Hello,

Our student team has entered an indoor contest and needs one small wheeled robot with a catapult launcher. It follows a line to a wall, notices that it has touched the wall, and throws a rubber duck over it. We need a single robot this year. It should be mid-priced: money matters, but a robot that fails on the day is worth nothing.

The line is black, 20 mm wide, on white boards whose joints step by up to 1 mm. The robot should run at 0.4 m/s. The wall is 100 mm high. The robot must sense it head-on and also when a front corner touches first. The duck weighs 3 to 8 g and is about 35 mm long and 30 mm wide. It must land at least 250 mm beyond the near face of the wall, thrown while the robot touches it.

The robot starts in a box 200 mm long and 200 mm wide, and may never stand taller than 200 mm, even while throwing. The limit on mass is 750 g, ready to run.

It must carry our controller board, 58 x 94 mm, with two 2 x 10 pass-through headers at 2.54 mm pitch, 43.18 mm between their centres. Its USB socket is at the rear edge, and we must reach it without tools. Power is 7.2 V from rechargeable AA cells, also changed without tools, for half an hour of practice per charge.

Students write the software, so a hung program must not burn out the launcher. They also lean on things: 50 N straight down on top of the launcher must not break it. Halls are dry, at 10 to 30 °C. We repair with small screwdrivers and hex keys.

Regards,
The team's workshop lead

# The design

**What the contest asks in numbers**

1. **The throw.** A duck released about 150 mm up and 105 mm behind the robot's nose, at 51° above level, needs about 1.63 m/s: 0.35 s of flight at 1.03 m/s forward gives 0.36 m. That puts it 250 mm past the wall.

2. **The drive.** 0.4 m/s on a 70 mm wheel is 109 rpm. Accelerating 0.6 kg at 1 m/s² takes 0.6 N, and I allow 1 N for pushing a wall sensor. Per wheel that is 1.6 N x 35 mm / 2 = 0.028 N m.

3. **The blows.** I size the arm's stop for 0.6 N m, about eleven times the arm's stall torque. The other load is the 50 N hand.

**Fitting a launcher above a controller**

4. **Two driven wheels and two ball casters.** They steer by speed difference, with no steering gear. The track is 141 mm. The front ball hangs on a flexible arm of the base with 2 mm of travel, so floor joints don't lift the wheels.

5. **Cells low, boards above, launcher ahead.** Six cells give 6 x 1.2 = 7.2 V. Four lie behind and two between the motors, in a box 110 x 66 mm. The chassis board lies on the box, with the controller, relay board and driver board plugged in above it. A launcher on top of that stack would stand about 206 mm high. I put it ahead of the axle on a deck at 47 mm, and the arm rests backwards over the boards, more than 4 mm clear of the highest pins.

**Throwing the duck**

6. **A geared motor, not a spring or servo.** The duck needs only ½ x 0.008 x 1.63² = 0.011 J, which a spring could store, but a spring also needs a winder and a latch. A common small servo, at 60° in 0.1 s, moves an 82 mm arm at 0.86 m/s. Reaching 1.63 m/s would take a 156 mm arm, which breaks the height limit. An N20 gearmotor (75:1) throws and lowers the arm by itself.

7. **Gearing.** A 30-tooth gear drives 19 teeth on the arm, module 0.75. The motor's 340 rpm becomes 537 rpm free, and its 0.093 N m becomes 0.093 x 19/30 x 0.9 = 0.053 N m. Holding the duck level takes 0.008 x 9.81 x 0.082 = 0.006 N m. The required speed is 190 rpm. I estimate 1.7 to 2.1 m/s at release, still to be tested.

8. **Arm and pivot.** Arm, cup and gear are one piece of sintered PA12. The arm turns on a 5 mm steel dowel pin in two 625 bearings, because a printed stub can't fit a bearing. The cup is 42 mm across outside, and its lip rises towards the far end.

9. **Stops.** Two 5 mm square nylon bars limit the swing to 52°, from 9° below level to 43° above. A polyurethane pad in the arm meets the upper bar 4 to 6° early. The pad works at 12.2 mm from the pivot, so the blow is 0.6 / 0.0122 = 49 N. The bar then sees 22 MPa (453 N mm / 20.8 mm³), and the arm about 26 MPa at its thinnest section beside the pad. Sintered PA12 breaks at about 45 MPa.

10. **A hung program.** The relay drops by itself after 0.4 to 0.8 s. The stalled motor then takes at most 5 V x 1.2 A x 0.8 s = 4.8 J. The bridge limits current to 2 A and reports a stall.

**Finding the line and the wall**

11. **Line.** Eight sensors at 9.525 mm pitch put at least two over a 20 mm line. Their board is 13 mm wide and fits between the front caster and the battery box.

12. **Wall.** Six lever switches lie on a 72 mm radius, at 15°, 34° and 53° to each side. A 44 mm wide flap spreads a head-on touch over the two middle ones and stops on the base's rim after 4°. The outer levers feel the corners.

13. **Wheel drives.** Two 120:1 plastic gearmotors run at 150 rpm free on 4.5 V, with 0.045 N m lasting and 0.18 N m peak. Encoders give 12 x 120 = 1,440 counts a turn, or 0.15 mm of travel each.

**Making one robot**

One robot can't pay for a mould.

- Sintered PA12: base, battery cover, motor and caster clips, wheels, arm, motor gear, stop bars. Most have snaps or teeth, and the powder needs no supports under them. The wheels' D-bores are broached and the arm's bore is reamed.
- Filament-printed PLA: launcher frame, flap, converter tray. The frame's bearing seats are bored in line after printing.
- Laser-cut: both 4 mm ABS decks and the foam pads.
- Turned: acetal caster rollers, steel standoffs (then cross-drilled), a brass motor hub, a stainless hinge pin.
- FR4 boards: chassis, line, relay, driver, two encoder and two bumper boards.
- Bought: gearmotors, tyres, balls, bearings, switches, battery contacts, magnets, fasteners and a 5 V converter for the launcher.

**Wires**

- Three 24 AWG pairs: chassis board to converter, converter to relay board, relay board to launcher motor.
- A four-core lead to each bumper board and eleven cores to the line board. They plug in behind the motors, open from above.

**Putting it together**

1. Snap the contacts into the base and push the two nuts into their pockets. Screw on the chassis board and solder the battery tabs.
2. Fit rollers, balls and caster clips, then the line board.
3. Snap in the motor clips. Push the motors down, so that their encoder boards plug into the chassis board.
4. Set the bumper boards on their pegs and plug in the sensor leads.
5. Add the controller, rear deck, relay board and driver board.
6. On the bench, fit the far bearing, motor gear, motor, arm, pivot pin, near bearing, pad, bars and flap to the frame.
7. Screw the frame to the front deck and add its four posts. Lower it onto the bumpers and screw it from below.
8. Press on the wheels. Insert the cells and swing the cover shut.
9. Set the converter on its magnets and connect the launcher's leads.

For service, the converter lifts off by hand and frees the USB socket, and two finger latches open the battery cover.

**Check against the brief**

- Start box 200 x 200 mm: met, 180 long with the flap hanging and 149 wide.
- Height 200 mm: met, 174 with the arm up. If the arm runs 9° further into its pad, as I estimate at worst, it reaches 183.
- Mass 750 g: met by estimate, about 600 g; to be weighed.
- 0.4 m/s: met, 0.55 m/s free at 4.5 V. At 109 rpm each motor still gives about 0.18 x (1 - 109 / 150) = 0.049 N m, against 0.028 needed.
- Line and 1 mm joints: met by layout, the lowest screw heads are 2.9 mm above the floor. A nose pressed fully down leaves the feet only 0.3 mm, so try braking over a joint, and stiffen the front ball's arm if they catch. Tracking is to be tested.
- Wall sensed head-on and at the corners: met by layout; switch forces to be tested.
- Duck size: met, the cup is about 39 mm each way inside.
- 250 mm beyond the wall: to be tested, estimated at 275 to 435 mm. At the slowest throw the duck passes the wall's face about 230 mm up.
- Controller, USB and cells without tools: met.
- 7.2 V: met. Half an hour: met by estimate; 2 Ah allows 4 A on average, and both wheel motors take 2 x 1.25 = 2.5 A even when stalled at 4.5 V. A launcher stalled throughout would add about 5 x 1.2 / 7.2 = 0.8 A, and the 3.3 V rail 0.25 A.
- Hung program: met for the launcher; 4.8 J would warm even 1 g of copper by only 12 K.
- Dry halls, 10 to 30 °C: met, PLA softens first, at about 55 °C.
- 50 N on the launcher: strength to be tested. The two front posts take about 18 N each. The hand pushes 11.7 mm ahead of the front ball, so with its weight near the axle the robot starts to tip on its nose at about 5.9 x 52 / 11.7 = 26 N. That is about half of the 50 N, so two feet inside the base's front rim, 18.7 mm ahead of the ball and 3 mm above the floor, catch the nose. At 50 N they carry (50 x 11.7 - 5.9 x 52) / 18.7 = 15 N between them. With the front ball's 2 mm of travel used up they come down 2 x 70.7 / 52 = 2.7 mm, so they don't drag on a level board.
- Repair with small tools: met for screws and snaps. Soldered, glued and pressed joints stay open: do you have an iron and a small press, or do you want spare assemblies? Plain nuts and posts would need a small spanner, so pockets in the base keep the nuts from turning, and each post has a cross hole that takes a hex key as a lever: 1.5 mm for the four front posts, 2 mm for the two rear ones.
- Cost: not costed, so mid-priced isn't shown. Bought parts and quotes for the made ones must be added up before ordering.

**Weak spots still open**

- An empty throw puts an estimated 0.18 to 0.195 N m on the launcher gearbox, which is good for about 0.2 N m. That is too close for an estimate: measure it before release, and fit a gearmotor with a stronger gearbox if it is higher. A softer pad won't do, because the arm would run through it onto the bar. Only the pad keeps it there, so renew the pad when it stays flat.
- The wheel motors are 4.5 V types on a 7.2 V rail. The software should hold them to about 60 % duty. A hung program can exceed that, so their drivers still need a hardware limit.
- There is no emergency stop; the slide switch cuts all drives.

design.py (build123d, millimetres) builds the pieces and their assembly, and ends with product, the parts list, where each made piece names the folder of its shop programs. Its other words: bodies: what moves as one, the first standing still; joins: how the copies of a body hold; joints: a tree, each at 0 in the pose drawn; stops: copies that meet at the end of a range; couples: gears, screws, belts and cables; followers: pushed along until they touch; rolls: how it runs on the floor; cables: drawn only; order: each copy with the way it comes from, and how far; show: about six seconds of the product at work; along: threaded on before the wire is fixed; yearly: how many are made in a year; spec: the ratings, loads, sizes and flows of such a product; drives: what moves each axis; tools: tool points with their payload; unit: two parts of one bought reducer or screw. Part 1 of 3:

FILE: design.py
"""A two-wheel line follower with a motor-driven throwing arm.

x runs along the wheel axle towards the left wheel, the robot drives towards -y, and the floor is z = 0.
"""

import math

from build123d import *


SIDES = (1, -1)  # left, right
CUT = Mode.SUBTRACT
ON_FOOT = (Align.CENTER, Align.CENTER, Align.MIN)
HANGING = (Align.CENTER, Align.CENTER, Align.MAX)


def polar(radius, degrees):
    return radius * math.cos(math.radians(degrees)), radius * math.sin(math.radians(degrees))


def ahead(radius, degrees):
    """A place on the floor plan, by its angle from straight ahead towards the left."""
    return polar(radius, degrees - 90)


# ---- Fasteners and fits
M2_CLEAR, M3_CLEAR = 2.4, 3.4
M2_HEAD, M3_HEAD, TAPPING_HEAD = (4, 1.6), (5.6, 2.4), (4.2, 1.8)  # across, high
M2_NUT, NUT_HOLDER = (4, 1.6), 4  # ISO 4032: across flats, high; reach of the block round its pocket
TAPPING_D, TAPPING_PILOT, TAPPING_L, LONG_TAPPING_L = 2.2, 1.7, 6.5, 9.5
INSERT_D, SMALL_INSERT_D, INSERT_L = 4, 3, 4  # heat-set inserts M3 and M2
PRESS, LIGHT_PRESS = 0.05, 0.02  # interference of a press fit, and of a long one in nylon
BROACHED = 0.04  # a sintered D-bore is drawn that much under size, and comes out about 0.2 smaller still; the broach takes out both
PLAY = 0.2  # printed pieces that push together
SLIT = 0.7  # beside a snap arm
SNAP_ROOM = 0.2  # a stiff piece can be pushed that far past its barbs
LEAD_IN = 0.4

# ---- Wheels: 70 x 8
WHEEL_R, WHEEL_W, TRACK = 35, 8, 141
AXLE_Z = WHEEL_R
RIM_R, RIM_T, TYRE_EDGE = 30.3, 1.6, 1.5
TYRE_STRETCH = 0.7  # the tyre's bed is that much under the rim's radius
RIM_BEAD = 1.2  # half-round; keeps the tyre on
HUB_R, HUB_HOLE_D, HUB_HOLE_R = 9.5, 3.1, 6.35
HUB_BOSS_R, HUB_BOSS_BACK = 4, 6
HUB_NOSE_D = 5  # passes through the motor clip and stops on the output's collar
SPOKES, SPOKE_ANGLE, SPOKE_ROOT, SPOKE_TIP = 5, 20, 8, 5.6
SPOKE_SLOT = (11.5, 26, 2)  # from, to, wide
SPOKE_FACE, SPOKE_DEPTH = 2, 4.5

# ---- Drive gearmotor, 120:1 with offset output; origin on the axle, at the output face
DRIVE_X = 62.5
CASE_R, CASE_TOP, GEARBOX_L, CASE_L, CAN_H, CASE_WALL = 10, 26.5, 13.7, 27.4, 11.5, 1.2
CATCH_W, CATCH_L, CATCH_H, STRAP_W, STRAP_H = 24.8, 3.1, 10.2, 22.4, 7.5
CASE_WINDOW = (6.5, 3, 0.8)
CASE_SCREW, CASE_SEAM, PIN_END = (6.2, 23.3, 4), 0.2, (3, 0.1)  # across, up, head; the lid's joint; marks over the gear pins
D_SHAFT, D_FLAT, SHAFT_L, COLLAR = 3, 1, 9.7, (4.6, 0.3)  # 3 mm D-shaft
ROTOR_Z, ROTOR_D, ROTOR_TAIL, ARMATURE = CASE_TOP - CAN_H / 2, 1.5, 5, (8, 9)
MOTOR_TAB = (7, 1.6, 0.4, 2.6)  # from the middle, wide, thick, long
GEAR_PINS, GEAR_PIN_D = ((-3, 16), (1.6, 9.6)), 1.5
STAGES = (5, 4.8, 5)
STAGE_X, STAGE_W, STAGE_STEP = -12.2, 3.2, 3.7
RUN = 0.05  # running play inside bought units
MAGNET_D, MAGNET_T, MAGNET_BORE = 9.5, 1.9, 1.49

# ---- Base
BASE_R, RIM_LOW, PLATE_TOP, PLATE_T, BASE_RIM_T = 81.5, 15, 24, 2.2, 3
PLATE_LOW = PLATE_TOP - PLATE_T
WELL_X, WELL_Y, WELL_CHAMFER, TIP_R = 62, 36.5, 4, 2.5
NOTCH_STEP, NOTCHES, NOTCH_W, NOTCH_H, NOTCH_DEPTH, NOTCH_HOLE_D = 4.5, 12, 2.8, 4.6, 1.5, 2.4
EDGE_HOLE_R, EDGE_HOLE = 77, (2, 3.2)
OUTER_RING_R, OUTER_RING_FROM, OUTER_RING_STEP = 72.7, 5.5, 9.5
SLOT_RING_R, SLOT_RING_FROM, SLOT_RING_STEP, BASE_SLOT = 65, 4.5, 13, (7, 2.4)
STAR, STAR_R, GRID_STEP, GRID_R = (38, -39), 6.5, 6, 60
CABLE_SLOT, CABLE_SLOT_Y = (16, 4), -23.5
GUSSET_T, GUSSET_L, GUSSETS_X, GUSSETS_Y = 1.6, 6, (11, 48), (17, 40)
FOOT_D, FOOT_LOW, FOOT_EDGE, FOOT_AT = 6, 3, 1, (76.5, 22.5)  # two feet under the nose; radius and angle of their place

# ---- Battery box for six AA cells (IEC R6)
CELL_D, CELL_L, CELL_PIP = 14.3, 50.3, (5.1, 1.2)
ROW_STEP, ROW_ROOM, CELL_Z, SHORT_Y, LONG_Y = 15.3, 7.5, 26.4, -2.05, 30.05
CONTACT_T, CONTACT_W, CONTACT_BOSS, CONTACT_TAB = 0.5, 11.5, (8, 4.5, 0.8), (2.6, 12)
CONTACT_BARB = (1, 4.2, 0.3, 1.3)  # wide, long, root from the cell's middle, height of its tip over the plate's back
CONTACT_SLOT, CONTACT_PLAY, CONTACT_HOLE_D = 0.9, 0.3, 1.2
COIL_D, COIL_WIRE, COIL_TURNS, COIL_FITTED, COIL_FREE = 4.4, 0.5, 4, 4, 9
CONTACT_ROOM = 2 * CONTACT_T + CONTACT_BOSS[2] + COIL_FITTED
LONG_X, SHORT_X = CELL_L + CONTACT_ROOM / 2, (CELL_L + CONTACT_ROOM) / 2
SECTION_HALF = ROW_STEP / 2 + ROW_ROOM
BOX_WALL, BOX_ROOF, BOX_TOP, CONTACT_HOLDER, CONTACT_LIP = 1.8, 1.6, 35.4, 2.1, 1.3
BOX_X, BOX_FRONT, BOX_REAR = LONG_X + BOX_WALL, SHORT_Y - SECTION_HALF - BOX_WALL, LONG_Y + SECTION_HALF + BOX_WALL
CRADLE_T, CRADLE_H, CRADLES_X = 1.6, 4.4, (15, 38)
COVER_T, COVER_PLAY = 2, 0.3
TOE_X, TOE_W, TOE_L, TOE_TIP, KEEPER = CRADLES_X[0], 9, 3, 1.2, (2, 3.8)  # two toes in front, each under a keeper: wall, depth
LATCH_X, LATCH_W, LATCH_T, LATCH_IN, LATCH_GAP = 32, 16, 1.6, 0.9, 4  # two finger latches behind
LATCH_TOP, LATCH_BEND, LATCH_TAB, LATCH_BARB, LATCH_HEAD = 34, 3, 2.5, 1, 3.5
LATCH_OUT = LATCH_IN + 2 * LATCH_T + LATCH_GAP

# ---- Motor clip, about the gearmotor's origin
CLIP_X, CLIP_Y, CLIP_LOW, CLIP_TOP, CLIP_FRONT_TOP = (-15.5, 1.4), 13, -12.5, 14.7, 9
CLIP_LEG, CLIP_LEG_ROOT, CLIP_HEAD, CLIP_TOOTH, CLIP_BARB = (-10.2, -3.2), 3, 2.7, 2.6, 0.7
CLIP_TAB_T, CLIP_TAB_ROOT, CLIP_TAB_GAP, CLIP_TAB_HEAD = 1.2, -3, 0.9, 2
SEAT_LOW, SEAT_X, SEAT_Y = 18, (45, 65.5), 15

# ---- Ball casters, about the point under the ball
BALL_R, DOME_PLAY, CLIP_PLAY, CASTERS_Y = 12.7, 0.6, 0.3, (63.5, -52)
ROLLER_D, ROLLER_W, ROLLER_SHOULDER, STUB_D, ROLLER_L, STUB_CHAMFER = 7, 2.4, (4, 3), 3, 8, 0.4
ROLLER_ANGLES, LEG_ANGLES = (30, 150, 270), (90, 210, 330)
ROLLER_OUT = (BALL_R + ROLLER_D / 2) * math.sin(math.radians(45))
ROLLER_Z = BALL_R + ROLLER_OUT
SOCKET_R, SOCKET_LOW, SOCKET_CEILING, DOME_T, ROLLER_HOUSE = 16.8, 16, 19, 2, (10.6, 11)
RING_R, RING_LOW, RING_EDGE, LEG_W, LEG_T, LEG_ROOT, LEG_BARB, LEG_HEAD = 14.7, 7, 1.6, 7, 1.5, 13, 0.7, 2.4
MOAT, FLEX_ARM_W, FLEX_ARM_T, FLEX_ARM_END = (17.8, 19.4), 13, 1.4, -75
FLEX_TRAVEL, FLEX_RECESS, EAR_W, EAR_R = 2, 1, 7, 22.5

# ---- Boards and headers (2.54 pitch; BoosterPack rows 43.18 apart)
PCB_T, PITCH, PIN, PIN_HOLE, PIN_TAIL, PIN_L, HEADER_H = 1.6, 2.54, 0.64, 1, 1.3, 5.8, 2.5
HEADER_X, HEADER_Y, HEADER_PINS = 21.59, -4.6, 10
LOWER_SOCKET_H, UPPER_SOCKET_H, ENCODER_SOCKET_H, ENCODER_PINS = 10, 7, 8.5, 6
CHASSIS_X, CHASSIS_Y, CHASSIS_CORNER, CHASSIS_NOTCH = 55.5, (-18.5, 53.5), 1.5, (46.3, 13.6)
CHASSIS_SCREW, CHASSIS_SPARE, PCB_HOLE_D, TAB_SLOT = (41, -13), (25.5, 41.3), 2.2, (3.4, 1)
CHASSIS_TOP = BOX_TOP + PCB_T
LINE_PLUG, BUMPER_PLUG, LAUNCHER_PLUG, SIGNAL_PLUG_H, POWER_PLUG_H = (39.5, 30.5), (48, 20), (-40, 46), 4.3, 6.6  # behind the motors, open from above
POWER_SWITCH, SWITCH_PEG, SWITCH_PEG_D, START_BUTTON, SPARE_PORT, SPARE_PINS = (44.5, 51), (1.5, 0.33), 0.9, (52, 50.3), (30, 50), 4
CONTROLLER_X, CONTROLLER_Y = 29.2, (-36.5, 57.5)
CONTROLLER_Z = CHASSIS_TOP + HEADER_H + LOWER_SOCKET_H
CONTROLLER_CHIPS = ((0, -4, 14, 14, 1.4), (6, 43, 12, 12, 1.2), (0, 29, 25.4, 5.1, 8.5), (-19, -31, 6, 4, 2), (19, -31, 6, 4, 2))  # x, y, sizes
MICRO_USB, MICRO_USB_X, USB_SHELL = (7.5, 5.5, 2.6), -14, 0.3  # micro-B socket at the rear edge
RELAY_Y, RELAY_TOP = (-19.5, 56.5), CONTROLLER_Z + 2 * PCB_T + HEADER_H + UPPER_SOCKET_H
RELAY_IN, RELAY_OUT, RELAY_PLUG_H = (23.5, 44), (0, -14), 5.5
DRIVER_X, DRIVER_Y, DRIVER_ROW = 9.2, (-15, 5.5), (3 * PITCH, -6.6)  # the small blue board
DRIVER_TOP = RELAY_TOP + ENCODER_SOCKET_H + HEADER_H + PCB_T
ENCODER_Y, ENCODER_Z, ENCODER_CORNER, ENCODER_BORE, ENCODER_SLOT = 9.4, (10.8, 25.2), 1.5, 2.4, (2.2, 0.8)
ENCODER_ROW_Z, ENCODER_X = 14.5, DRIVE_X - CASE_L + PITCH / 2
LINE_X, LINE_Y, LINE_W, LINE_Z, LINE_SCREW_X, LINE_POST_D = 42, -29.5, 13, 4.7, 38.5, 6
LINE_SENSORS, LINE_STEP, LINE_PLUG_Y, LINE_CORES = 8, 9.525, 2, 11
PLUG_PITCH, CORE_D = 1, 0.8  # JST SH plugs and their leads

# ---- Bumper switches, about the middle of the back face; -y points outward
SWITCH_R, SWITCH_ANGLES = 72, (15, 34, 53)
SWITCH_L, SWITCH_DEPTH, SWITCH_H, SWITCH_SKIN = 20, 11.5, 5, 0.5
SWITCH_HOLE, SWITCH_HOLE_D, SWITCH_PIN, SWITCH_PIN_W = (4.75, -2.6), 2.3, (8, 2), 0.6
LEVER_TIP, LEVER_PIVOT, LEVER_PIN_D, LEVER_HEEL, LEVER_TRAVEL = 16, (7.8, -9.8), 1.5, 1.5, 7
BUMPER_T, BUMPER_R, BUMPER_ANGLES = 1, (67, 79), (6.5, 61)
BUMPER_WIRES, BUMPER_WIRE_D = (-3, -1, 1, 3), 0.8
SWITCH_Z = PLATE_TOP + BUMPER_T + SWITCH_H / 2
BUMPER_PEG_D, BUMPER_PEG_H = 2.1, 4.5  # on the base, up into the middle switch's holes
JOINT_ROOM = (2.6, 1.2)  # across, deep: pockets in the base for the bumper boards' solder joints, which are clipped to 1 mm

# ---- Decks and standoffs
DECK_R, DECK_T, DECK_TOP, DECK_BACK, DECK_BAY, DECK_CORNER = 81, 4, 47, -13.4, (30, -37), 2
DECK_LOW = DECK_TOP - DECK_T
DECK_SLOT_R, DECK_SLOT_W, DECK_SLOTS = 76, 3.6, ((28, 33), (39, 46))
DECK_HOLE_D, DECK_HOLES = 3.3, ((0, -75), (53, -17.5), (-53, -17.5))
REAR_FRONT, REAR_HOLE, REAR_POST = 58, (42.8, 62.7), (29.3, 62.5)
REAR_WINDOW, REAR_LOBE_R = (13, 36.5, 64.5, 77), 4.7  # from x, to x, from y, outer radius
STANDOFF_CHAMFER = 0.3
LONG_STANDOFF = dict(length=DECK_LOW - PLATE_TOP, flats=5.5, d=3, pitch=0.5, stud=4.2, neck=2.4, relief=1, tapped=7.5, drilled=9, key_hole=2.5)
SHORT_STANDOFF = dict(length=DECK_LOW - SWITCH_Z - SWITCH_H / 2, flats=4.5, d=2, pitch=0.4, stud=3.5, neck=1.55, relief=1, tapped=5.5, drilled=7, key_hole=2)
PAD, PAD_T, PAD_AT = 25, 0.5, (46, -34.5)

# ---- Launcher
PIVOT, ARM_ANGLE = (-48.2, 91), 43
MODULE, MOTOR_TEETH, ARM_TEETH, BACKLASH, GEAR_X, GEAR_W, MESH_ANGLE = 0.75, 30, 19, 0.12, 17.8, 4, 32.5
MOTOR_AT = tuple(p - v for p, v in zip(PIVOT, polar(MODULE * (MOTOR_TEETH + ARM_TEETH) / 2, MESH_ANGLE)))
N20_W, N20_H, N20_GEARBOX, N20_L, N20_SHAFT, N20_BOSS, N20_CAP, N20_X = 12, 10, 9, 24, 10, (4, 0.7), (5, 1.2), 15.3  # N20 gearmotor
BEARING_BORE, BEARING_D, BEARING_W, INNER_RING_D, SHIELD = 5, 16, 5, 8.5, (13.6, 0.3)  # 625
BEARING_LIP = 0.9  # the right seat's shoulder
PIVOT_PIN_L, PIVOT_PIN_END, PIVOT_PIN_CHAMFER = 55, 25.5, 0.5  # ISO 2338 dowel pin, 5 m6
MOTOR_HUB_FLATS, MOTOR_HUB_SPIGOT, MOTOR_HUB_LEAD_IN, GEAR_BOSS = 10, 8, 0.6, (13, 1.3)  # brass hub in the motor gear
SET_SCREW, SET_SCREW_PITCH, SET_SCREW_KEY, KEY_HOLE_D, KEY_HOLE_ANGLE = (3, 3), 0.5, 1.5, 2, 15.5 * 360 / MOTOR_TEETH  # in a tooth gap that never meshes
MOTOR_PLAY, SADDLE_PLAY, SADDLE_W = 0.3, 0.25, 18
FRAME_X, CHEEK_T, FRAME_FRONT, FRAME_BACK, BODY_BACK, FLOOR_T, FRAME_EDGE = 27.5, 5, -73, -37, -54, 2, 0.8
CHEEK_X = FRAME_X - CHEEK_T
WALL_TOP, TROUGH_BACK_TOP, HOOD_TOP, HOOD_X, HOOD_ROUND, GEAR_ROOM_X, GEAR_ROOM_R = 84, 82, 88, -4.5, 4, 16.3, 13.5
HOOD_BEVEL, REAR_WALL_T = 3, 3
CHEEK_CREST = ((-43, 110), (-37.5, 110), (-36.8, 95), (-27.3, 92), (-27.3, 79), (FRAME_BACK, 72.5), (FRAME_BACK, DECK_TOP))
LEFT_CHEEK = ((FRAME_FRONT, DECK_TOP), (FRAME_FRONT, HOOD_TOP), (-66.5, HOOD_TOP), *CHEEK_CREST)
RIGHT_CHEEK = ((-57.7, DECK_TOP), (-57.7, 86), (-63, 91.3), *CHEEK_CREST)
CHEEK_CORNER, SHAFT_HOLE_D, WIRE_HOLE = 2, 4.5, (-15, 79, 4)
BAR, UPPER_BAR_OUT, LOWER_BAR = 5, 12.7, (-32.2, 83)
TENON_W, TENON_L, TENON_SLIT, TENON_BARB = 3.6, 3, (1.6, 7.5), 0.45  # the bars' split right ends; a print can't hold a plain press fit
MOTOR_STOP_DROP, MOTOR_STOP_BOSS = 3.3, (5.5, 1.5)  # a screw behind the launcher motor
MOTOR_CLAMP_X, MOTOR_CLAMP_BOSS, MOTOR_CLAMP_L = 2, 7, 6  # a screw that pins it to the tunnel's front wall
WING_TOP, WING_SLOPE, WING_LOBE, WING_LOBE_R, WING_TIP, WING_TIP_R = 72, 35, (48, -34.5), 11.8, -46, 8
WING_LOBE_ARC, WING_THROAT, WING_RECESS = 165, -37.6, 2.2
WING_POCKET = ((2.5, -67.5), (2.5, -41), (11, -38.5), (32, -45.5), (31.5, -48.5))  # down the slope, y
LOBE_POCKET, LOBE_RIB = (25, -35.5, 11.2, 9.6), ((11, -36), (40, -45.6))
FRAME_SCREWS = ((18, -65), (29, -52))
HINGE, LUG_R, LUG_BLEND, HINGE_D, HINGE_BORE, PIN_CHAMFER, PIN_KNURL = (-85.5, 49.8), 2.8, 4, 3, 2.98, 0.3, 4
KNURL_PITCH, KNURL_BORE = 0.5, 3.15  # DIN 82 straight knurl, 3.25 over its crests; the left lug's bore takes only their tips
FLAP_W, FLAP_L, FLAP_T, KNUCKLE_R, KNUCKLE_BORE, FLAP_ANGLE, FLAP_EDGE, FLAP_TRAVEL = 44, 31.8, 3.2, 2.6, 3.3, 17, 0.8, 4
FLAP_LIFT = 176  # swung up and over by hand, to the motor gear
PUSHER, BUFFER = (6, 8), (12, 4)  # wide, high
ARM_T, END_PLAY = 5, 0.2
SLEEVE_D, SLEEVE_BLEND = 7.2, 9  # the hub is thickened round a steel pin, since a printed stub can't fit a bearing
SLEEVE_X = (BEARING_LIP + BEARING_W - FRAME_X, CHEEK_X - END_PLAY)  # from inner ring to inner ring
BAR_RELIEF = (0.6, 1, 2.2)  # before the upper bar, beyond it, deep: room for the arm to run on into its pad
STOP_PAD, STOP_PAD_SUNK, STOP_PAD_CORNER = (16, 4, 4), 3, 0.5  # wide, long, thick; its pocket's depth in the arm
STOP_PAD_AT = (0, UPPER_BAR_OUT - BAR / 2 + STOP_PAD[1] / 2, ARM_T / 2 - STOP_PAD_SUNK)
ARM_EDGE = ((17.5, 5), (15.5, 10), (9.6, 20), (5, 36), (6.9, 48), (8.2, 57))  # half width, distance from the pivot
CUP_EDGE = ((0, 61.2), (11.4, 62.3), (19.7, 70.7), (21.2, 82), (16.8, 91.7), (10.4, 100), (0, 103.5))  # pear-shaped, like the duck
CUP_AT, CUP_WALL, CUP_FLOOR, CUP_ROUND, CUP_RIM, CUP_RAMP = 82, 1.4, 1.6, 4.5, 0.5, 4
CUP_LIP = (9.4, 17.2)  # height at the neck and at the far end
ARM_REST = math.degrees(math.atan2(LOWER_BAR[1] + BAR / 2 - PIVOT[1], LOWER_BAR[0] + BAR / 2 - PIVOT[0])
                        + math.asin(ARM_T / 2 / math.dist(PIVOT, (LOWER_BAR[0] + BAR / 2, LOWER_BAR[1] + BAR / 2))))

# ---- Step-down module and its tray, about the middle of the module's underside
CONVERTER, CONVERTER_Y, TRAY, TRAY_RIM, TRAY_RECESS = (52.6, 25), 70.5, (50, 20.5, 4.8), 2, 1.8
# The tray stands on two magnets and lifts off by hand, which frees the controller's USB socket
CATCH_X, CATCH_D, DECK_MAGNET_H, TRAY_MAGNET_H = 7, 6, 5, 3
DECK_MAGNET_TOP = DECK_LOW + DECK_MAGNET_H
CONVERTER_Z = DECK_TOP + TRAY[2]
TERMINAL, TERMINAL_AT, TERMINAL_STEP, TERMINAL_WIRE_Z = (7.4, 10, 9.6), (22.6, 7.5), 5, 3
CAPACITOR, CAPACITOR_AT = (6.5, 10.8), (14.5, 6.2)
JACK, JACK_AT, USB, USB_AT = (13.5, 8.8, 9.8), (-26.3, -4.5), (9, 13, 6), (21.8, -6)
CHOKE, CHOKE_AT, REGULATOR, REGULATOR_AT = (11, 11, 5.6), (9.8, -6.5), (6.6, 6, 2.4), (6, 7)
REGULATOR_LEG, TERMINAL_SCREW = (0.6, 1.6, 0.8), (2.6, 1.2)
CONVERTER_PARTS = ((-9, 7.5, 1.6, 3), (-5, 8.5, 3, 1.6), (-1, 8, 1.6, 3), (-8, 1.5, 3, 1.6), (-4, 3, 3, 3), (0.5, 1.5, 1.6, 3), (-8, -3.5, 3, 1.6), (-2, -3.5, 3, 1.6))


# ---- Shared features
def block(x, y, z, mode=Mode.ADD):
    """A box between two limits on each axis, in the part being built."""
    with Locations((min(x), min(y), min(z))):
        Box(abs(x[1] - x[0]), abs(y[1] - y[0]), abs(z[1] - z[0]), align=Align.MIN, mode=mode)


def span(x, y, mode=Mode.ADD):
    """A rectangle between two limits on each axis, in the sketch being drawn."""
    with Locations((min(x), min(y))):
        Rectangle(abs(x[1] - x[0]), abs(y[1] - y[0]), align=Align.MIN, mode=mode)


def rod_x(d, x, at=(0, 0), mode=Mode.ADD):
    """A cylinder along x through the place (y, z)."""
    with Locations((sum(x) / 2, *at)):
        Cylinder(d / 2, abs(x[1] - x[0]), rotation=(0, 90, 0), mode=mode)


def about(middle, half):
    return middle - half, middle + half


def both(x, y):
    return [(side * x, y) for side in SIDES]


def near(shapes, *places):
    """The vertex or edge nearest to each place."""
    return [shapes.sort_by_distance(place)[0] for place in places]


def d_section(d, flat, angle=90):
    """A round with one flat, which faces the given angle."""
    with BuildSketch() as section:
        Circle(d / 2)
        with PolarLocations(flat + d / 2, 1, angle):
            Rectangle(d, d, mode=CUT)
    return section.sketch


def header_grid(rows=2, pins=HEADER_PINS):
    return [((i - (rows - 1) / 2) * PITCH, (k - (pins - 1) / 2) * PITCH) for k in range(pins) for i in range(rows)]


def on_switch(angle, x, y):
    """A point of the left switch at that angle, on the floor plan."""
    return tuple(a + b + c for a, b, c in zip(ahead(SWITCH_R, angle), polar(x, angle), polar(y, angle + 90)))


# The front deck stands on four posts, one on each end of each bumper: 32 apart fore and aft, with the launcher's load between them
BUMPER_POSTS = [on_switch(SWITCH_ANGLES[0], -SWITCH_HOLE[0], SWITCH_HOLE[1]), on_switch(SWITCH_ANGLES[2], *SWITCH_HOLE)]
DECK_POSTS = [p for post in BUMPER_POSTS for p in both(*post)]
BUMPER_PEGS = [on_switch(SWITCH_ANGLES[1], *hole) for hole in both(*SWITCH_HOLE)]
NOSE_FOOT = ahead(*FOOT_AT)
BUMPER_PINS = [on_switch(angle, side * SWITCH_PIN[0], SWITCH_PIN[1]) for angle in SWITCH_ANGLES for side in SIDES]
BUMPER_LEADS = [on_switch(SWITCH_ANGLES[0], x, SWITCH_PIN[1]) for x in BUMPER_WIRES]
SECTIONS = ((-1, LONG_X, LONG_Y), (1, SHORT_X, SHORT_Y))  # the end with the single contacts, half length, middle
BATTERY_TABS = [(end * (x - CONTACT_SLOT / 2), y + row * ROW_STEP / 2) for end, x, y in SECTIONS for row in SIDES]


# ---- Base
def wheel_wells():
    with BuildSketch() as wells:
        Polygon((WELL_X, WELL_CHAMFER - WELL_Y), (WELL_X + WELL_CHAMFER, -WELL_Y), (BASE_R, -WELL_Y), (BASE_R, WELL_Y),
                (WELL_X + WELL_CHAMFER, WELL_Y), (WELL_X, WELL_Y - WELL_CHAMFER), align=None)
        mirror(about=Plane.YZ)
    return wells.sketch


def base_outline():
    with BuildSketch() as outline:
        Circle(BASE_R)
        add(wheel_wells(), mode=CUT)
        fillet(near(outline.vertices(), *((sx * BASE_R, sy * WELL_Y) for sx in SIDES for sy in SIDES)), TIP_R)
    return outline.sketch


def open_plate(x, y, reach):
    """Whether a mounting hole of that reach keeps clear of the box, wells, casters and screws."""
    x = abs(x)
    taken = (*BUMPER_POSTS, *BUMPER_PEGS, NOSE_FOOT, REAR_POST, (LINE_SCREW_X, LINE_Y))
    return (not (x < BOX_X + GUSSET_L + reach and BOX_FRONT - GUSSET_L - 1.5 - reach < y < BOX_REAR + 3 + reach)
            and not (x > WELL_X - BASE_RIM_T - reach and abs(y) < WELL_Y + BASE_RIM_T + reach)
            and not (abs(x - LATCH_X) < LATCH_W / 2 + 1.5 + reach and BOX_REAR < y < BOX_REAR + LATCH_OUT + 1.5 + reach)
            and not (x < FLEX_ARM_W / 2 + 3 + reach and FLEX_ARM_END - 1 < y < CASTERS_Y[1])
            and all(math.dist((x, y), (0, at)) > room + reach + 1 for at, room in zip(CASTERS_Y, (SOCKET_R + 1, MOAT[1])))
            and all(math.dist((x, y), place) > reach + 3.5 for place in taken))


def base_perforations():
    """The field of holes and slots for M2 and M3 accessories."""
    def ring(radius, first, step, reach):
        angles = [turn + side * (first + k * step) for turn in (0, 180) for side in SIDES for k in range(int(60 / step) + 1)]
        return [Location(ahead(radius, a), a) for a in sorted(set(angles)) if open_plate(*ahead(radius, a), reach)]

    grid = [(STAR[0] + (i + k % 2 / 2) * GRID_STEP, STAR[1] + k * polar(GRID_STEP, 60)[1]) for i in range(-4, 5) for k in range(-4, 3)]
    grid = [p for p in grid if math.hypot(*p) < GRID_R and math.dist(p, STAR) > 2 * STAR_R - 1 and open_plate(*p, 1.2)]
    with BuildSketch() as holes:
        with Locations(ring(EDGE_HOLE_R, 0, NOTCH_STEP, 1)):
            Rectangle(EDGE_HOLE[1], EDGE_HOLE[0])
        with Locations(ring(OUTER_RING_R, OUTER_RING_FROM, OUTER_RING_STEP, 1.6) + ring(SLOT_RING_R, SLOT_RING_FROM + SLOT_RING_STEP / 2, SLOT_RING_STEP, 1.6)):
            Circle(DECK_HOLE_D / 2)
        with Locations(ring(SLOT_RING_R, SLOT_RING_FROM, SLOT_RING_STEP, 2.5)):
            SlotOverall(*BASE_SLOT)
        with Locations([place for p in (*grid, STAR) for place in both(*p)]):
            Circle(M2_CLEAR / 2)
        with Locations(both(*STAR)), PolarLocations(STAR_R, 6):
            SlotOverall(BASE_SLOT[0] - 1, BASE_SLOT[1])
    return holes.sketch


def box_outline(notch_x, notch_y):
    """The battery box in plan, notched for the motor clips."""
    with BuildSketch() as outline:
        span((-BOX_X, BOX_X), (BOX_FRONT, BOX_REAR))
        for side in SIDES:
            span((side * notch_x, side * BASE_R), (-notch_y, notch_y), CUT)
    return outline.sketch


def cell_cradles(z, play=0):
    """Ribs across both rooms between two heights, hollowed to the cells."""
    front, rear = BOX_FRONT + BOX_WALL + play, BOX_REAR - BOX_WALL - play
    with BuildPart() as ribs:
        with BuildSketch(*(Plane.YZ.offset(side * x) for x in CRADLES_X for side in SIDES)):
            if play:  # the cover's ribs slope at their ends, so that it can swing
                Polygon((front, z[0]), (rear, z[0]), (rear - LATCH_BARB, z[1]), (front + z[1] - z[0], z[1]), align=None)
            else:
                span((front, rear), z)
        extrude(amount=CRADLE_T / 2, both=True)
        for _, x, y in SECTIONS:
            for row in SIDES:
                rod_x(CELL_D + 2 * PLAY, (-x, x), (y + row * ROW_STEP / 2, CELL_Z), CUT)
    return ribs.part


def caster_socket():
    with BuildPart() as socket:
        with Locations((0, 0, BALL_R)):
            Sphere(BALL_R + DOME_PLAY + DOME_T)
        split(bisect_by=Plane.XY.offset(PLATE_LOW))
        with Locations((0, 0, SOCKET_LOW)):
            Cylinder(SOCKET_R, PLATE_TOP - SOCKET_LOW, align=ON_FOOT)
        for angle in ROLLER_ANGLES:
            with BuildSketch(Plane.XZ.rotated((0, 0, angle))):
                with Locations((ROLLER_OUT, ROLLER_Z)):
                    Circle(ROLLER_HOUSE[0] / 2)
                span((0, BASE_R), (0, SOCKET_CEILING), CUT)
            extrude(amount=ROLLER_HOUSE[1] / 2, both=True)
    return socket.part


def caster_room():
    """What the ball, its rollers and its clip take out of a socket; all of it opens downward."""
    with BuildPart() as room:
        with Locations((0, 0, BALL_R)):
            Sphere(BALL_R + DOME_PLAY)
        Cylinder(RING_R + PLAY, SOCKET_CEILING, align=ON_FOOT)
        for angle in ROLLER_ANGLES:
            for d, length, lift in ((ROLLER_D + 0.8, ROLLER_SHOULDER[1] + 0.3, 0), (STUB_D + PLAY, ROLLER_L + 0.6, -PLAY / 4)):
                with BuildSketch(Plane.XZ.rotated((0, 0, angle))):
                    with Locations((ROLLER_OUT, ROLLER_Z + lift)):
                        Circle(d / 2)
                    span(about(ROLLER_OUT, d / 2), (SOCKET_LOW, ROLLER_Z + lift))
                extrude(amount=length / 2, both=True)
        with BuildSketch(Plane.XY.offset(SOCKET_LOW)):
            with PolarLocations(RING_R - 1, 3, LEG_ANGLES[0]):
                Rectangle(3, LEG_W + 3 * PLAY)
            Circle(RING_R + PLAY, mode=Mode.INTERSECT)
        extrude(amount=BALL_R)
    return room.part


def contact_slot(x, y, half, z):
    """A slot against the end wall at x, from its floor to its flared mouth."""
    inward, upward = -math.copysign(1, x), math.copysign(1, z[1] - z[0])
    face, throat = x + inward * CONTACT_SLOT, z[1] - upward * 3 * LEAD_IN
    with BuildPart() as slot:
        with BuildSketch(Plane.XZ.offset(-y)):
            Polygon((x, z[0]), (face, z[0]), (face, throat), (face + inward * LEAD_IN, z[1]), (x, z[1]), align=None)
        extrude(amount=half + CONTACT_PLAY, both=True)
    return slot.part


def battery_room():
    """The box's hollows: two rooms for the cells, with slots for the contacts at their ends, and a chamber on each side of the short one."""
    roof, low = BOX_TOP - BOX_ROOF, RIM_LOW + COVER_T
    double, single = (CELL_Z + CONTACT_W / 2, low), (CELL_Z - CONTACT_W / 2, BOX_TOP)
    window = (CONTACT_BARB[2], CONTACT_BARB[2] + CONTACT_BARB[1] + PLAY / 2)  # in the slots' lips, for the barbs
    with BuildPart() as room:
        for end, x, y in SECTIONS:
            block(about(0, x - CONTACT_HOLDER), about(y, SECTION_HALF), (low, roof))
            add(contact_slot(-end * x, y, (ROW_STEP + CONTACT_W) / 2, double))
            block((-end * x, 0), about(y, ROW_STEP / 2 + CONTACT_W / 2 - CONTACT_LIP), double)
            block((-end * x, 0), about(y, (ROW_STEP + CONTACT_W) / 2 + CONTACT_PLAY), [CELL_Z - z for z in window])
            for row in about(y, ROW_STEP / 2):
                add(contact_slot(end * x, row, CONTACT_W / 2, single))
                block((end * x, 0), about(row, CONTACT_W / 2 + CONTACT_PLAY), [CELL_Z + z for z in window])
                block((end * (x - CONTACT_T), end * (x - CONTACT_T - COIL_FITTED - SLIT)), about(row, CONTACT_W / 2 - CONTACT_LIP), (low, BOX_TOP))
        add(cell_cradles((roof - CRADLE_H, roof)), mode=CUT)
        for side in SIDES:
            block((side * (SHORT_X + BOX_WALL), side * SEAT_X[0]), about(SHORT_Y, SECTION_HALF), (low, roof))
            # a block under the roof, with a pocket that keeps the chassis board's nut from turning
            block((side * (CHASSIS_SCREW[0] - NUT_HOLDER), side * SEAT_X[0]), (SHORT_Y - SECTION_HALF, CHASSIS_SCREW[1] + NUT_HOLDER), (roof - M2_NUT[1], roof), CUT)
            with BuildSketch(Plane.XY.offset(roof)):
                with Locations((side * CHASSIS_SCREW[0], CHASSIS_SCREW[1])):
                    RegularPolygon((M2_NUT[0] + PLAY) / 2, 6, major_radius=False)
            extrude(amount=-2 * M2_NUT[1])
            # notches for the cover's ribs in the wall between the rooms
            for x in CRADLES_X:
                block(about(side * x, CRADLE_T / 2 + COVER_PLAY), (SHORT_Y + SECTION_HALF, LONG_Y - SECTION_HALF), (low, CELL_Z - CRADLE_H + COVER_PLAY))
            # windows for the pins under the chassis board
            block(about(side * HEADER_X, PITCH), about(HEADER_Y, HEADER_PINS * PITCH / 2 - PLAY), (roof, BOX_TOP))
            block(about(side * ENCODER_X, PITCH / 2), about(0, ENCODER_PINS * PITCH / 2), (roof - CRADLE_H, BOX_TOP))
    return room.part


def snap_room():
    """The seats of the motor clips, and the slots for their tabs and for the cover's toes and latches."""
    tab_x = (DRIVE_X + CLIP_LEG[0] - PLAY, DRIVE_X + CLIP_LEG[1] + PLAY)
    with BuildPart() as room:
        block((DRIVE_X + CLIP_X[0] - PLAY, DRIVE_X + CLIP_X[1] + PLAY), about(0, CLIP_Y + PLAY), (AXLE_Z + CLIP_LOW, BOX_TOP))
        for way in SIDES:
            block(tab_x, (way * (CLIP_Y - CLIP_TAB_T - CLIP_TAB_GAP), way * (CLIP_Y + PLAY)), (SEAT_LOW, PLATE_TOP))
        block(tab_x, about(0, CLIP_Y + CLIP_BARB + PLAY), (RIM_LOW, SEAT_LOW))
        block(about(TOE_X, TOE_W / 2 + 2 * PLAY), (BOX_FRONT, BOX_FRONT - KEEPER[1]), (RIM_LOW - PLAY, RIM_LOW + COVER_T + 2 * COVER_PLAY))
        block((0, BOX_X), (BOX_FRONT, BOX_FRONT - COVER_PLAY), (0, RIM_LOW + COVER_T))
        block(about(LATCH_X, LATCH_W / 2 + 2 * PLAY), (BOX_REAR, BOX_REAR + LATCH_OUT + PLAY / 2), (PLATE_LOW, PLATE_TOP))
        mirror(about=Plane.YZ)
    return room.part


def make_base():
    low = RIM_LOW + COVER_T
    with BuildPart() as base:
        # plate with its hanging rim
        extrude(Plane.XY.offset(RIM_LOW) * base_outline(), PLATE_TOP - RIM_LOW)
        with BuildSketch(Plane.XY.offset(RIM_LOW)):
            Circle(BASE_R - BASE_RIM_T)
            for side in SIDES:
                span((side * (WELL_X - BOX_WALL), side * BASE_R), about(0, WELL_Y + BOX_WALL), CUT)
        extrude(amount=PLATE_LOW - RIM_LOW, mode=CUT)

        # battery box, clip seats, gussets and the posts of the line sensor
        extrude(Plane.XY.offset(low) * box_outline(DRIVE_X + CLIP_X[0] - PLAY, CLIP_Y + PLAY), BOX_TOP - low)
        for side in SIDES:
            block([side * x for x in SEAT_X], about(0, SEAT_Y), (SEAT_LOW, PLATE_TOP))
        gussets = [Plane((side * x, BOX_FRONT, PLATE_TOP), (0, -1, 0), (-1, 0, 0)) for x in GUSSETS_X for side in SIDES]
        gussets += [Plane((side * BOX_X, y, PLATE_TOP), (side, 0, 0), (0, -side, 0)) for y in GUSSETS_Y for side in SIDES]
        with BuildSketch(*gussets):
            Polygon((0, 0), (GUSSET_L, 0), (0, BOX_TOP - BOX_ROOF - PLATE_TOP), align=None)
        extrude(amount=GUSSET_T / 2, both=True)
        with Locations([(*p, LINE_Z + PCB_T) for p in both(LINE_SCREW_X, LINE_Y)]):
            Cylinder(LINE_POST_D / 2, PLATE_LOW - LINE_Z - PCB_T, align=ON_FOOT)
            Cylinder(TAPPING_PILOT / 2, TAPPING_L, align=ON_FOOT, mode=CUT)

        # feet inside the front rim, which catch the nose when a hand leans on the launcher
        with Locations([(*p, FOOT_LOW + FOOT_EDGE) for p in both(*NOSE_FOOT)]):
            Cylinder(FOOT_D / 2, PLATE_LOW - FOOT_LOW - FOOT_EDGE, align=ON_FOOT)
            Cone(FOOT_D / 2 - FOOT_EDGE, FOOT_D / 2, FOOT_EDGE, align=HANGING)

        # keepers for the cover's toes, and pegs that locate the bumpers and take the knocks on their middle switches
        for side in SIDES:
            block(about(side * TOE_X, TOE_W / 2 + 2 * PLAY + KEEPER[0]), (BOX_FRONT, BOX_FRONT - KEEPER[1]), (RIM_LOW - PLAY - KEEPER[0], PLATE_LOW))
        with Locations([(*p, PLATE_TOP) for peg in BUMPER_PEGS for p in both(*peg)]):
            Cylinder(BUMPER_PEG_D / 2, BUMPER_PEG_H - LEAD_IN, align=ON_FOOT)
            with Locations((0, 0, BUMPER_PEG_H - LEAD_IN)):
                Cone(BUMPER_PEG_D / 2, BUMPER_PEG_D / 2 - LEAD_IN, LEAD_IN, align=ON_FOOT)

        # pockets for the solder joints under the bumper boards
        with BuildSketch(Plane.XY.offset(PLATE_TOP)):
            with Locations(BUMPER_PINS):
                Circle(JOINT_ROOM[0] / 2)
            with Locations(Location(on_switch(SWITCH_ANGLES[0], 0, SWITCH_PIN[1]), SWITCH_ANGLES[0])):
                SlotCenterToCenter(BUMPER_WIRES[-1] - BUMPER_WIRES[0], JOINT_ROOM[0])
            mirror(about=Plane.YZ)
        extrude(amount=-JOINT_ROOM[1], mode=CUT)

        # casters; the front one hangs on a soft arm, so that the weight stays on the wheels, and two ears end its travel
        with BuildSketch(Plane.XY.offset(PLATE_LOW)):
            with Locations((0, CASTERS_Y[1])):
                Circle(MOAT[1])
                Circle(MOAT[0], mode=CUT)
            span(about(0, FLEX_ARM_W / 2), (FLEX_ARM_END, CASTERS_Y[1]), CUT)
            for side in SIDES:
                span((side * FLEX_ARM_W / 2, side * (FLEX_ARM_W / 2 + MOAT[1] - MOAT[0])), (FLEX_ARM_END, CASTERS_Y[1] - MOAT[0] + 1))
        extrude(amount=PLATE_T, mode=CUT)
        with BuildSketch(Plane.YZ):
            with Locations(((FLEX_ARM_END + CASTERS_Y[1] - SOCKET_R) / 2, PLATE_LOW)):
                SlotOverall(CASTERS_Y[1] - SOCKET_R - FLEX_ARM_END, 2 * (PLATE_T - FLEX_ARM_T))
        extrude(amount=FLEX_ARM_W / 2, both=True, mode=CUT)
        block(about(0, EAR_R), about(CASTERS_Y[1], EAR_W / 2), (SOCKET_LOW, PLATE_LOW - FLEX_TRAVEL))
        with Locations([(0, y) for y in CASTERS_Y]):
            add(caster_socket())
            add(caster_room(), mode=CUT)
        # the front socket's rim is sunk under the corners of the bumper boards, so that it rises freely
        with BuildSketch(Plane.XY.offset(PLATE_TOP)):
            with Locations((0, CASTERS_Y[1])):
                Circle(sum(MOAT) / 2)
            Circle(BUMPER_R[0] - FLEX_RECESS, mode=CUT)
            span(about(0, FLEX_ARM_W / 2), (FLEX_ARM_END, CASTERS_Y[1]), CUT)
        extrude(amount=-FLEX_RECESS, mode=CUT)
        add(battery_room(), mode=CUT)
        add(snap_room(), mode=CUT)

        # screw holes, the slot for the line sensor's lead, and the perforations
        with BuildSketch(Plane.XY.offset(PLATE_LOW)):
            with Locations((0, CABLE_SLOT_Y)):
                SlotOverall(*CABLE_SLOT)
            with Locations(DECK_POSTS + both(*CHASSIS_SCREW)):
                Circle(M2_CLEAR / 2)
            with Locations(both(*REAR_POST)):
                Circle(M3_CLEAR / 2)
            add(base_perforations())
        extrude(amount=BOX_TOP - PLATE_LOW, mode=CUT)

        # arches round the rim; every third has a hole through, except near the middle of the front and rear
        turns = [(turn + k * NOTCH_STEP, k % 3 == 0 and abs(k) > 3) for turn in (0, 180) for k in range(-NOTCHES, NOTCHES + 1)]
        walls = [(Plane.XZ.rotated((0, 0, angle)).offset(BASE_R + 1), through) for angle, through in turns]
        with BuildSketch(*(wall for wall, _ in walls)):
            with Locations((0, RIM_LOW)):
                SlotOverall(2 * NOTCH_H, NOTCH_W, rotation=90)
        extrude(amount=-NOTCH_DEPTH - 1, mode=CUT)
        with BuildSketch(*(wall for wall, through in walls if through)):
            with Locations((0, RIM_LOW + NOTCH_H - NOTCH_W / 2)):
                Circle(NOTCH_HOLE_D / 2)
        extrude(amount=-BASE_RIM_T - 2, mode=CUT)
    return base.part


def make_battery_cover():
    """Its toes slide into the keepers; then it swings shut and the latches catch on top of the base's plate."""
    top, bend = RIM_LOW + COVER_T, (LATCH_IN + LATCH_BEND, LATCH_TOP - LATCH_BEND)
    with BuildPart() as cover:
        extrude(Plane.XY.offset(RIM_LOW) * box_outline(SEAT_X[0], CLIP_Y + CLIP_BARB + 2 * PLAY), COVER_T)
        with Locations((0, CASTERS_Y[0], RIM_LOW)):  # clears the rear caster's socket
            Cylinder(SOCKET_R + COVER_PLAY, COVER_T, align=ON_FOOT, mode=CUT)
        add(cell_cradles((top, CELL_Z - CRADLE_H), PLAY))
        with BuildSketch(*(Plane((side * TOE_X, BOX_FRONT, 0), (0, -1, 0), (-1, 0, 0)) for side in SIDES)):
            Polygon((0, RIM_LOW), (TOE_L - LEAD_IN, RIM_LOW), (TOE_L, RIM_LOW + LEAD_IN), (TOE_L, RIM_LOW + TOE_TIP), (0, top), align=None)
        extrude(amount=TOE_W / 2, both=True)
        # each latch goes up through the plate, over, and down to a tab that a finger presses forward
        with BuildSketch(*(Plane.YZ.offset(side * LATCH_X).shift_origin((side * LATCH_X, BOX_REAR, 0)) for side in SIDES)):
            with Locations(bend):
                Circle(LATCH_BEND)
                Circle(LATCH_BEND - LATCH_T, mode=CUT)
            span((0, LATCH_OUT), (RIM_LOW, bend[1]), CUT)
            span((0, LATCH_IN), (RIM_LOW, top))
            span((LATCH_IN, LATCH_IN + LATCH_T), (RIM_LOW, bend[1]))
            span((LATCH_OUT - LATCH_T, LATCH_OUT), (RIM_LOW - LATCH_TAB, PLATE_TOP))
            Polygon((LATCH_OUT - LATCH_T, PLATE_TOP), (LATCH_OUT + LATCH_BARB, PLATE_TOP), (LATCH_OUT + LATCH_BARB, PLATE_TOP + LEAD_IN),
                    (LATCH_OUT - LEAD_IN, PLATE_TOP + LATCH_HEAD), (bend[0] + LATCH_BEND, bend[1]), (bend[0] + LATCH_BEND - LATCH_T, bend[1]), align=None)
        extrude(amount=LATCH_W / 2, both=True)
    return cover.part


def make_caster_clip():
    with BuildPart() as clip:
        with BuildSketch(Plane.XZ) as section:
            span((0, RING_R), (RING_LOW, SOCKET_CEILING - SNAP_ROOM))
            fillet(near(section.vertices(), (RING_R, RING_LOW)), RING_EDGE)
            with Locations((0, BALL_R)):
                Circle(BALL_R + CLIP_PLAY, mode=CUT)
            span((0, BALL_R + CLIP_PLAY + PLAY / 2), (BALL_R, SOCKET_CEILING), CUT)
        revolve(axis=Axis.Z)
        with Locations((0, 0, LEG_ROOT)), PolarLocations(RING_R, 3, LEG_ANGLES[0]):
            Box(4 * LEG_T, LEG_W + 2 * SLIT, BALL_R, align=ON_FOOT, mode=CUT)
        with Locations((0, 0, SOCKET_CEILING)), PolarLocations(RING_R, 3, ROLLER_ANGLES[0]):
            Box(4 * LEG_T, ROLLER_W + 1, 1.5, align=HANGING, mode=CUT)
        sweep_angle = math.degrees(LEG_W / RING_R)
        for angle in LEG_ANGLES:
            with BuildSketch(Plane.XZ.rotated((0, 0, angle - sweep_angle / 2))):
                Polygon((RING_R - LEG_T, LEG_ROOT), (RING_R, LEG_ROOT), (RING_R, PLATE_TOP), (RING_R + LEG_BARB, PLATE_TOP), (RING_R + LEG_BARB, PLATE_TOP + 0.4),
                        (RING_R - 0.3, PLATE_TOP + LEG_HEAD), (RING_R - LEG_T, PLATE_TOP + LEG_HEAD), align=None)
            revolve(axis=Axis.Z, revolution_arc=sweep_angle)
    return clip.part


def make_roller():
    with BuildPart() as roller:
        Cylinder(STUB_D / 2, ROLLER_L)
        chamfer(roller.edges().filter_by(GeomType.CIRCLE), STUB_CHAMFER)
        Cylinder(ROLLER_SHOULDER[0] / 2, ROLLER_SHOULDER[1])
        Cylinder(ROLLER_D / 2, ROLLER_W)
    return roller.part


def make_ball():
    with BuildPart() as ball:
        Sphere(BALL_R)
    return ball.part


# ---- Cells and their contacts
def make_cell():
    with BuildPart() as cell:
        Cylinder(CELL_D / 2, CELL_L - CELL_PIP[1], align=ON_FOOT)
        chamfer(cell.edges().filter_by(GeomType.CIRCLE), 0.4)
        Cylinder(CELL_PIP[0] / 2, CELL_L, align=ON_FOOT)
    return cell.part

def contact_coil():
    """The contact's spring as the cell squeezes it, drawn half a wire into the cell's end."""
    rise = COIL_FITTED + COIL_WIRE / 4
    with BuildPart() as coil:
        with BuildLine():
            path = Helix(rise / COIL_TURNS, rise, COIL_D / 2, center=(0, 0, CONTACT_T - COIL_WIRE / 4))
        with BuildSketch(Plane(path @ 0, z_dir=path % 0)):
            Circle(COIL_WIRE / 2)
        sweep(is_frenet=True)
    return coil.part


def contact(bosses, coils):
    """A plated contact with a barb lanced from each edge, which snaps into a window of its slot. A single one has a solder tab."""
    half, double = max(abs(x) for x in (*bosses, *coils)) + CONTACT_W / 2, bool(bosses and coils)
    wide, long, root, tip = CONTACT_BARB
    trailing = -1 if double else 1
    with BuildPart() as plate:
        with BuildSketch() as blank:
            Rectangle(2 * half, CONTACT_W)
            fillet(blank.vertices().group_by(Axis.Y)[-1 if double else 0], CONTACT_W / 2 - 0.1)
            for side in SIDES:
                span((side * (half - wide - PLAY), side * half), (trailing * root, trailing * (root + long + PLAY)), CUT)
            if not double:
                with Locations((0, CONTACT_TAB[1] / 2)):
                    SlotOverall(CONTACT_TAB[1], CONTACT_TAB[0], rotation=90)
            with Locations((0, 0 if double else CONTACT_TAB[1] - CONTACT_TAB[0] / 2)):
                Circle(CONTACT_HOLE_D / 2, mode=CUT)
        extrude(amount=CONTACT_T)
        with BuildSketch(Plane.YZ.offset(half - wide), Plane.YZ.offset(-half)):
            Polygon((trailing * root, 0), (trailing * (root + long), tip - CONTACT_T), (trailing * (root + long), tip), (trailing * root, CONTACT_T), align=None)
        extrude(amount=wide, dir=(1, 0, 0))
        for x in bosses:
            with Locations((x, 0, CONTACT_T)):
                Cone(CONTACT_BOSS[0] / 2, CONTACT_BOSS[1] / 2, CONTACT_BOSS[2], align=ON_FOOT)
        for x in coils:
            with Locations((x, 0, 0)):
                add(contact_coil())
    return plate.part


def make_double_contact():
    return contact([ROW_STEP / 2], [-ROW_STEP / 2])


def make_flat_contact():
    return contact([0], [])


def make_spring_contact():
    return contact([], [0])


# ---- Drive
def gearbox_section(grow=0):
    with BuildSketch(Plane.YZ) as section:
        Circle(CASE_R + grow)
        span(about(0, CASE_R + grow), (0, CASE_TOP + grow))
    return section.sketch


def make_motor_clip():
    inner, tab_low = CASE_R + PLAY / 2, SEAT_LOW - AXLE_Z
    with BuildPart() as clip:
        block(CLIP_X, about(0, CLIP_Y), (CLIP_LOW + SNAP_ROOM, CLIP_TOP))
        block((CLIP_LEG[1], CLIP_X[1]), about(0, CLIP_Y), (CLIP_FRONT_TOP, CLIP_TOP), CUT)
        extrude(Pos(PLAY / 2, 0, 0) * gearbox_section(PLAY / 2), -GEARBOX_L - PLAY, mode=CUT)
        with BuildSketch(Plane.YZ):
            with Locations((0, CLIP_FRONT_TOP / 2)):
                SlotCenterToCenter(CLIP_FRONT_TOP, HUB_NOSE_D + 4 * PLAY, rotation=90)
        extrude(amount=CLIP_X[1], mode=CUT)
        freed = (CLIP_LEG[0] - SLIT, CLIP_LEG[1] + SLIT)
        for way in SIDES:
            block(freed, (way * CASE_R, way * CLIP_Y), (CLIP_LEG_ROOT, CLIP_TOP), CUT)
            block(freed, (way * (CLIP_Y - CLIP_TAB_T - CLIP_TAB_GAP), way * CLIP_Y), (CLIP_LOW, CLIP_TAB_ROOT), CUT)
        # two legs up beside the gearbox, two snap tabs down through the base
        with BuildSketch(Plane.YZ.offset(CLIP_LEG[0])):
            span((inner, CLIP_Y), (CLIP_LEG_ROOT, CASE_TOP + CLIP_HEAD))
            Polygon((CLIP_Y - CLIP_TAB_T, CLIP_TAB_ROOT), (CLIP_Y - CLIP_TAB_T, tab_low - CLIP_TAB_HEAD), (CLIP_Y - 0.2, tab_low - CLIP_TAB_HEAD),
                    (CLIP_Y + CLIP_BARB, tab_low - 0.4), (CLIP_Y + CLIP_BARB, tab_low), (CLIP_Y, tab_low), (CLIP_Y, CLIP_TAB_ROOT), align=None)
            mirror(about=Plane.YZ)
        extrude(amount=CLIP_LEG[1] - CLIP_LEG[0])
        # two teeth on each leg hook over the gearbox
        with BuildSketch(Plane.YZ.offset(CLIP_LEG[0]), Plane.YZ.offset(CLIP_LEG[1] - CLIP_TOOTH)):
            Polygon((CASE_R - CLIP_BARB, CASE_TOP), (inner, CASE_TOP), (inner, CASE_TOP + CLIP_HEAD), (CASE_R - CLIP_BARB, CASE_TOP + 0.8), align=None)
            mirror(about=Plane.YZ)
        extrude(amount=CLIP_TOOTH)
        block((CLIP_LEG[0] + CLIP_TOOTH, CLIP_LEG[1] - CLIP_TOOTH), about(0, inner + 1.3), (CASE_TOP - 1, CASE_TOP + CLIP_HEAD), CUT)
    return clip.part


GEAR_AXES = ((0, ROTOR_Z), *GEAR_PINS, (0, 0))


def stage(k):
    """Pitch diameters of a gearbox stage's pinion and wheel, and its place along the axle."""
    pinion = 2 * math.dist(GEAR_AXES[k], GEAR_AXES[k + 1]) / (1 + STAGES[k])
    return pinion, pinion * STAGES[k] - RUN, (STAGE_X + k * STAGE_STEP, STAGE_X + k * STAGE_STEP + STAGE_W)


def make_gearmotor_case():
    with BuildPart() as case:
        extrude(gearbox_section(), -GEARBOX_L)
        block((-CASE_L, -GEARBOX_L), about(0, CASE_R), about(ROTOR_Z, CAN_H / 2))
        block((-CASE_L, -GEARBOX_L), about(0, STRAP_W / 2), about(ROTOR_Z, STRAP_H / 2))
        block((-GEARBOX_L, CATCH_L - GEARBOX_L), about(0, CATCH_W / 2), about(ROTOR_Z, CATCH_H / 2))
        block((-GEARBOX_L - CASE_WINDOW[0], -GEARBOX_L), (-CASE_R, CASE_WINDOW[1] - CASE_R), (CASE_TOP - CASE_WINDOW[2], CASE_TOP), CUT)
        extrude(Pos(-GEARBOX_L / 2, 0, 0) * (gearbox_section() - gearbox_section(-CASE_SEAM)), CASE_SEAM / 2, both=True, mode=CUT)
        for side in SIDES:
            block((-CASE_L - MOTOR_TAB[3], -CASE_L), about(side * MOTOR_TAB[0], MOTOR_TAB[2] / 2), about(ROTOR_Z, MOTOR_TAB[1] / 2))
            head = (side * CASE_SCREW[0], CASE_SCREW[1])
            rod_x(CASE_SCREW[2], (-0.6, 0), head, CUT)
            rod_x(CASE_SCREW[2] - 0.6, (-0.6, -0.1), head)
            for long, wide in ((1, 0.25), (0.25, 1)):
                block((-0.6, 0), about(head[0], long), about(head[1], wide), CUT)
        extrude(Pos(-CASE_WALL, 0, 0) * gearbox_section(-CASE_WALL), 2 * CASE_WALL - GEARBOX_L, mode=CUT)
        for pin in GEAR_PINS:
            rod_x(GEAR_PIN_D, (-GEARBOX_L, 0), pin)
            rod_x(PIN_END[0], (-PIN_END[1], 0), pin, CUT)
        rod_x(D_SHAFT + RUN, (0.4 - GEARBOX_L, 0), mode=CUT)
        rod_x(COLLAR[0] + RUN, (-CASE_WALL, 0), mode=CUT)
        rod_x(ROTOR_D + RUN, (-CASE_L, CASE_WALL - GEARBOX_L), GEAR_AXES[0], CUT)
        rod_x(ARMATURE[0] + 0.6, about(-(CASE_L + GEARBOX_L) / 2, ARMATURE[1] / 2 + PLAY), GEAR_AXES[0], CUT)
    return case.part


def make_gearmotor_rotor():
    pinion, _, x = stage(0)
    with BuildPart() as rotor:
        rod_x(ROTOR_D, (-CASE_L - ROTOR_TAIL, x[1]))
        rod_x(ARMATURE[0], about(-(CASE_L + GEARBOX_L) / 2, ARMATURE[1] / 2))
        rod_x(pinion, x)
    return rotor.part


def compound_gear(k):
    """Wheel and pinion in one, drawn at their pitch circles, on a hub that fills the pin's length"""
    with BuildPart() as gear:
        rod_x(stage(k)[1], stage(k)[2])
        rod_x(stage(k + 1)[0], (stage(k)[2][1], stage(k + 1)[2][1]))
        rod_x(GEAR_PIN_D + 0.8, (CASE_WALL - GEARBOX_L + RUN, -CASE_WALL - RUN))
        rod_x(GEAR_PIN_D + RUN, (-GEARBOX_L, 0), mode=CUT)
    return gear.part


def make_first_gear():
    return compound_gear(0)


def make_second_gear():
    return compound_gear(1)


def make_gearmotor_output():
    with BuildPart() as output:
        rod_x(D_SHAFT, (0.4 + RUN - GEARBOX_L, 1))
        rod_x(stage(2)[1], stage(2)[2])
        rod_x(COLLAR[0], (stage(2)[2][1], COLLAR[1]))
        extrude(Plane.YZ.offset(1) * d_section(D_SHAFT, D_FLAT), SHAFT_L - 1)
    return output.part


def make_magnet_disc():
    with BuildPart() as disc:
        rod_x(MAGNET_D, (0, MAGNET_T))
        rod_x(MAGNET_BORE, (0, MAGNET_T), mode=CUT)
    return disc.part
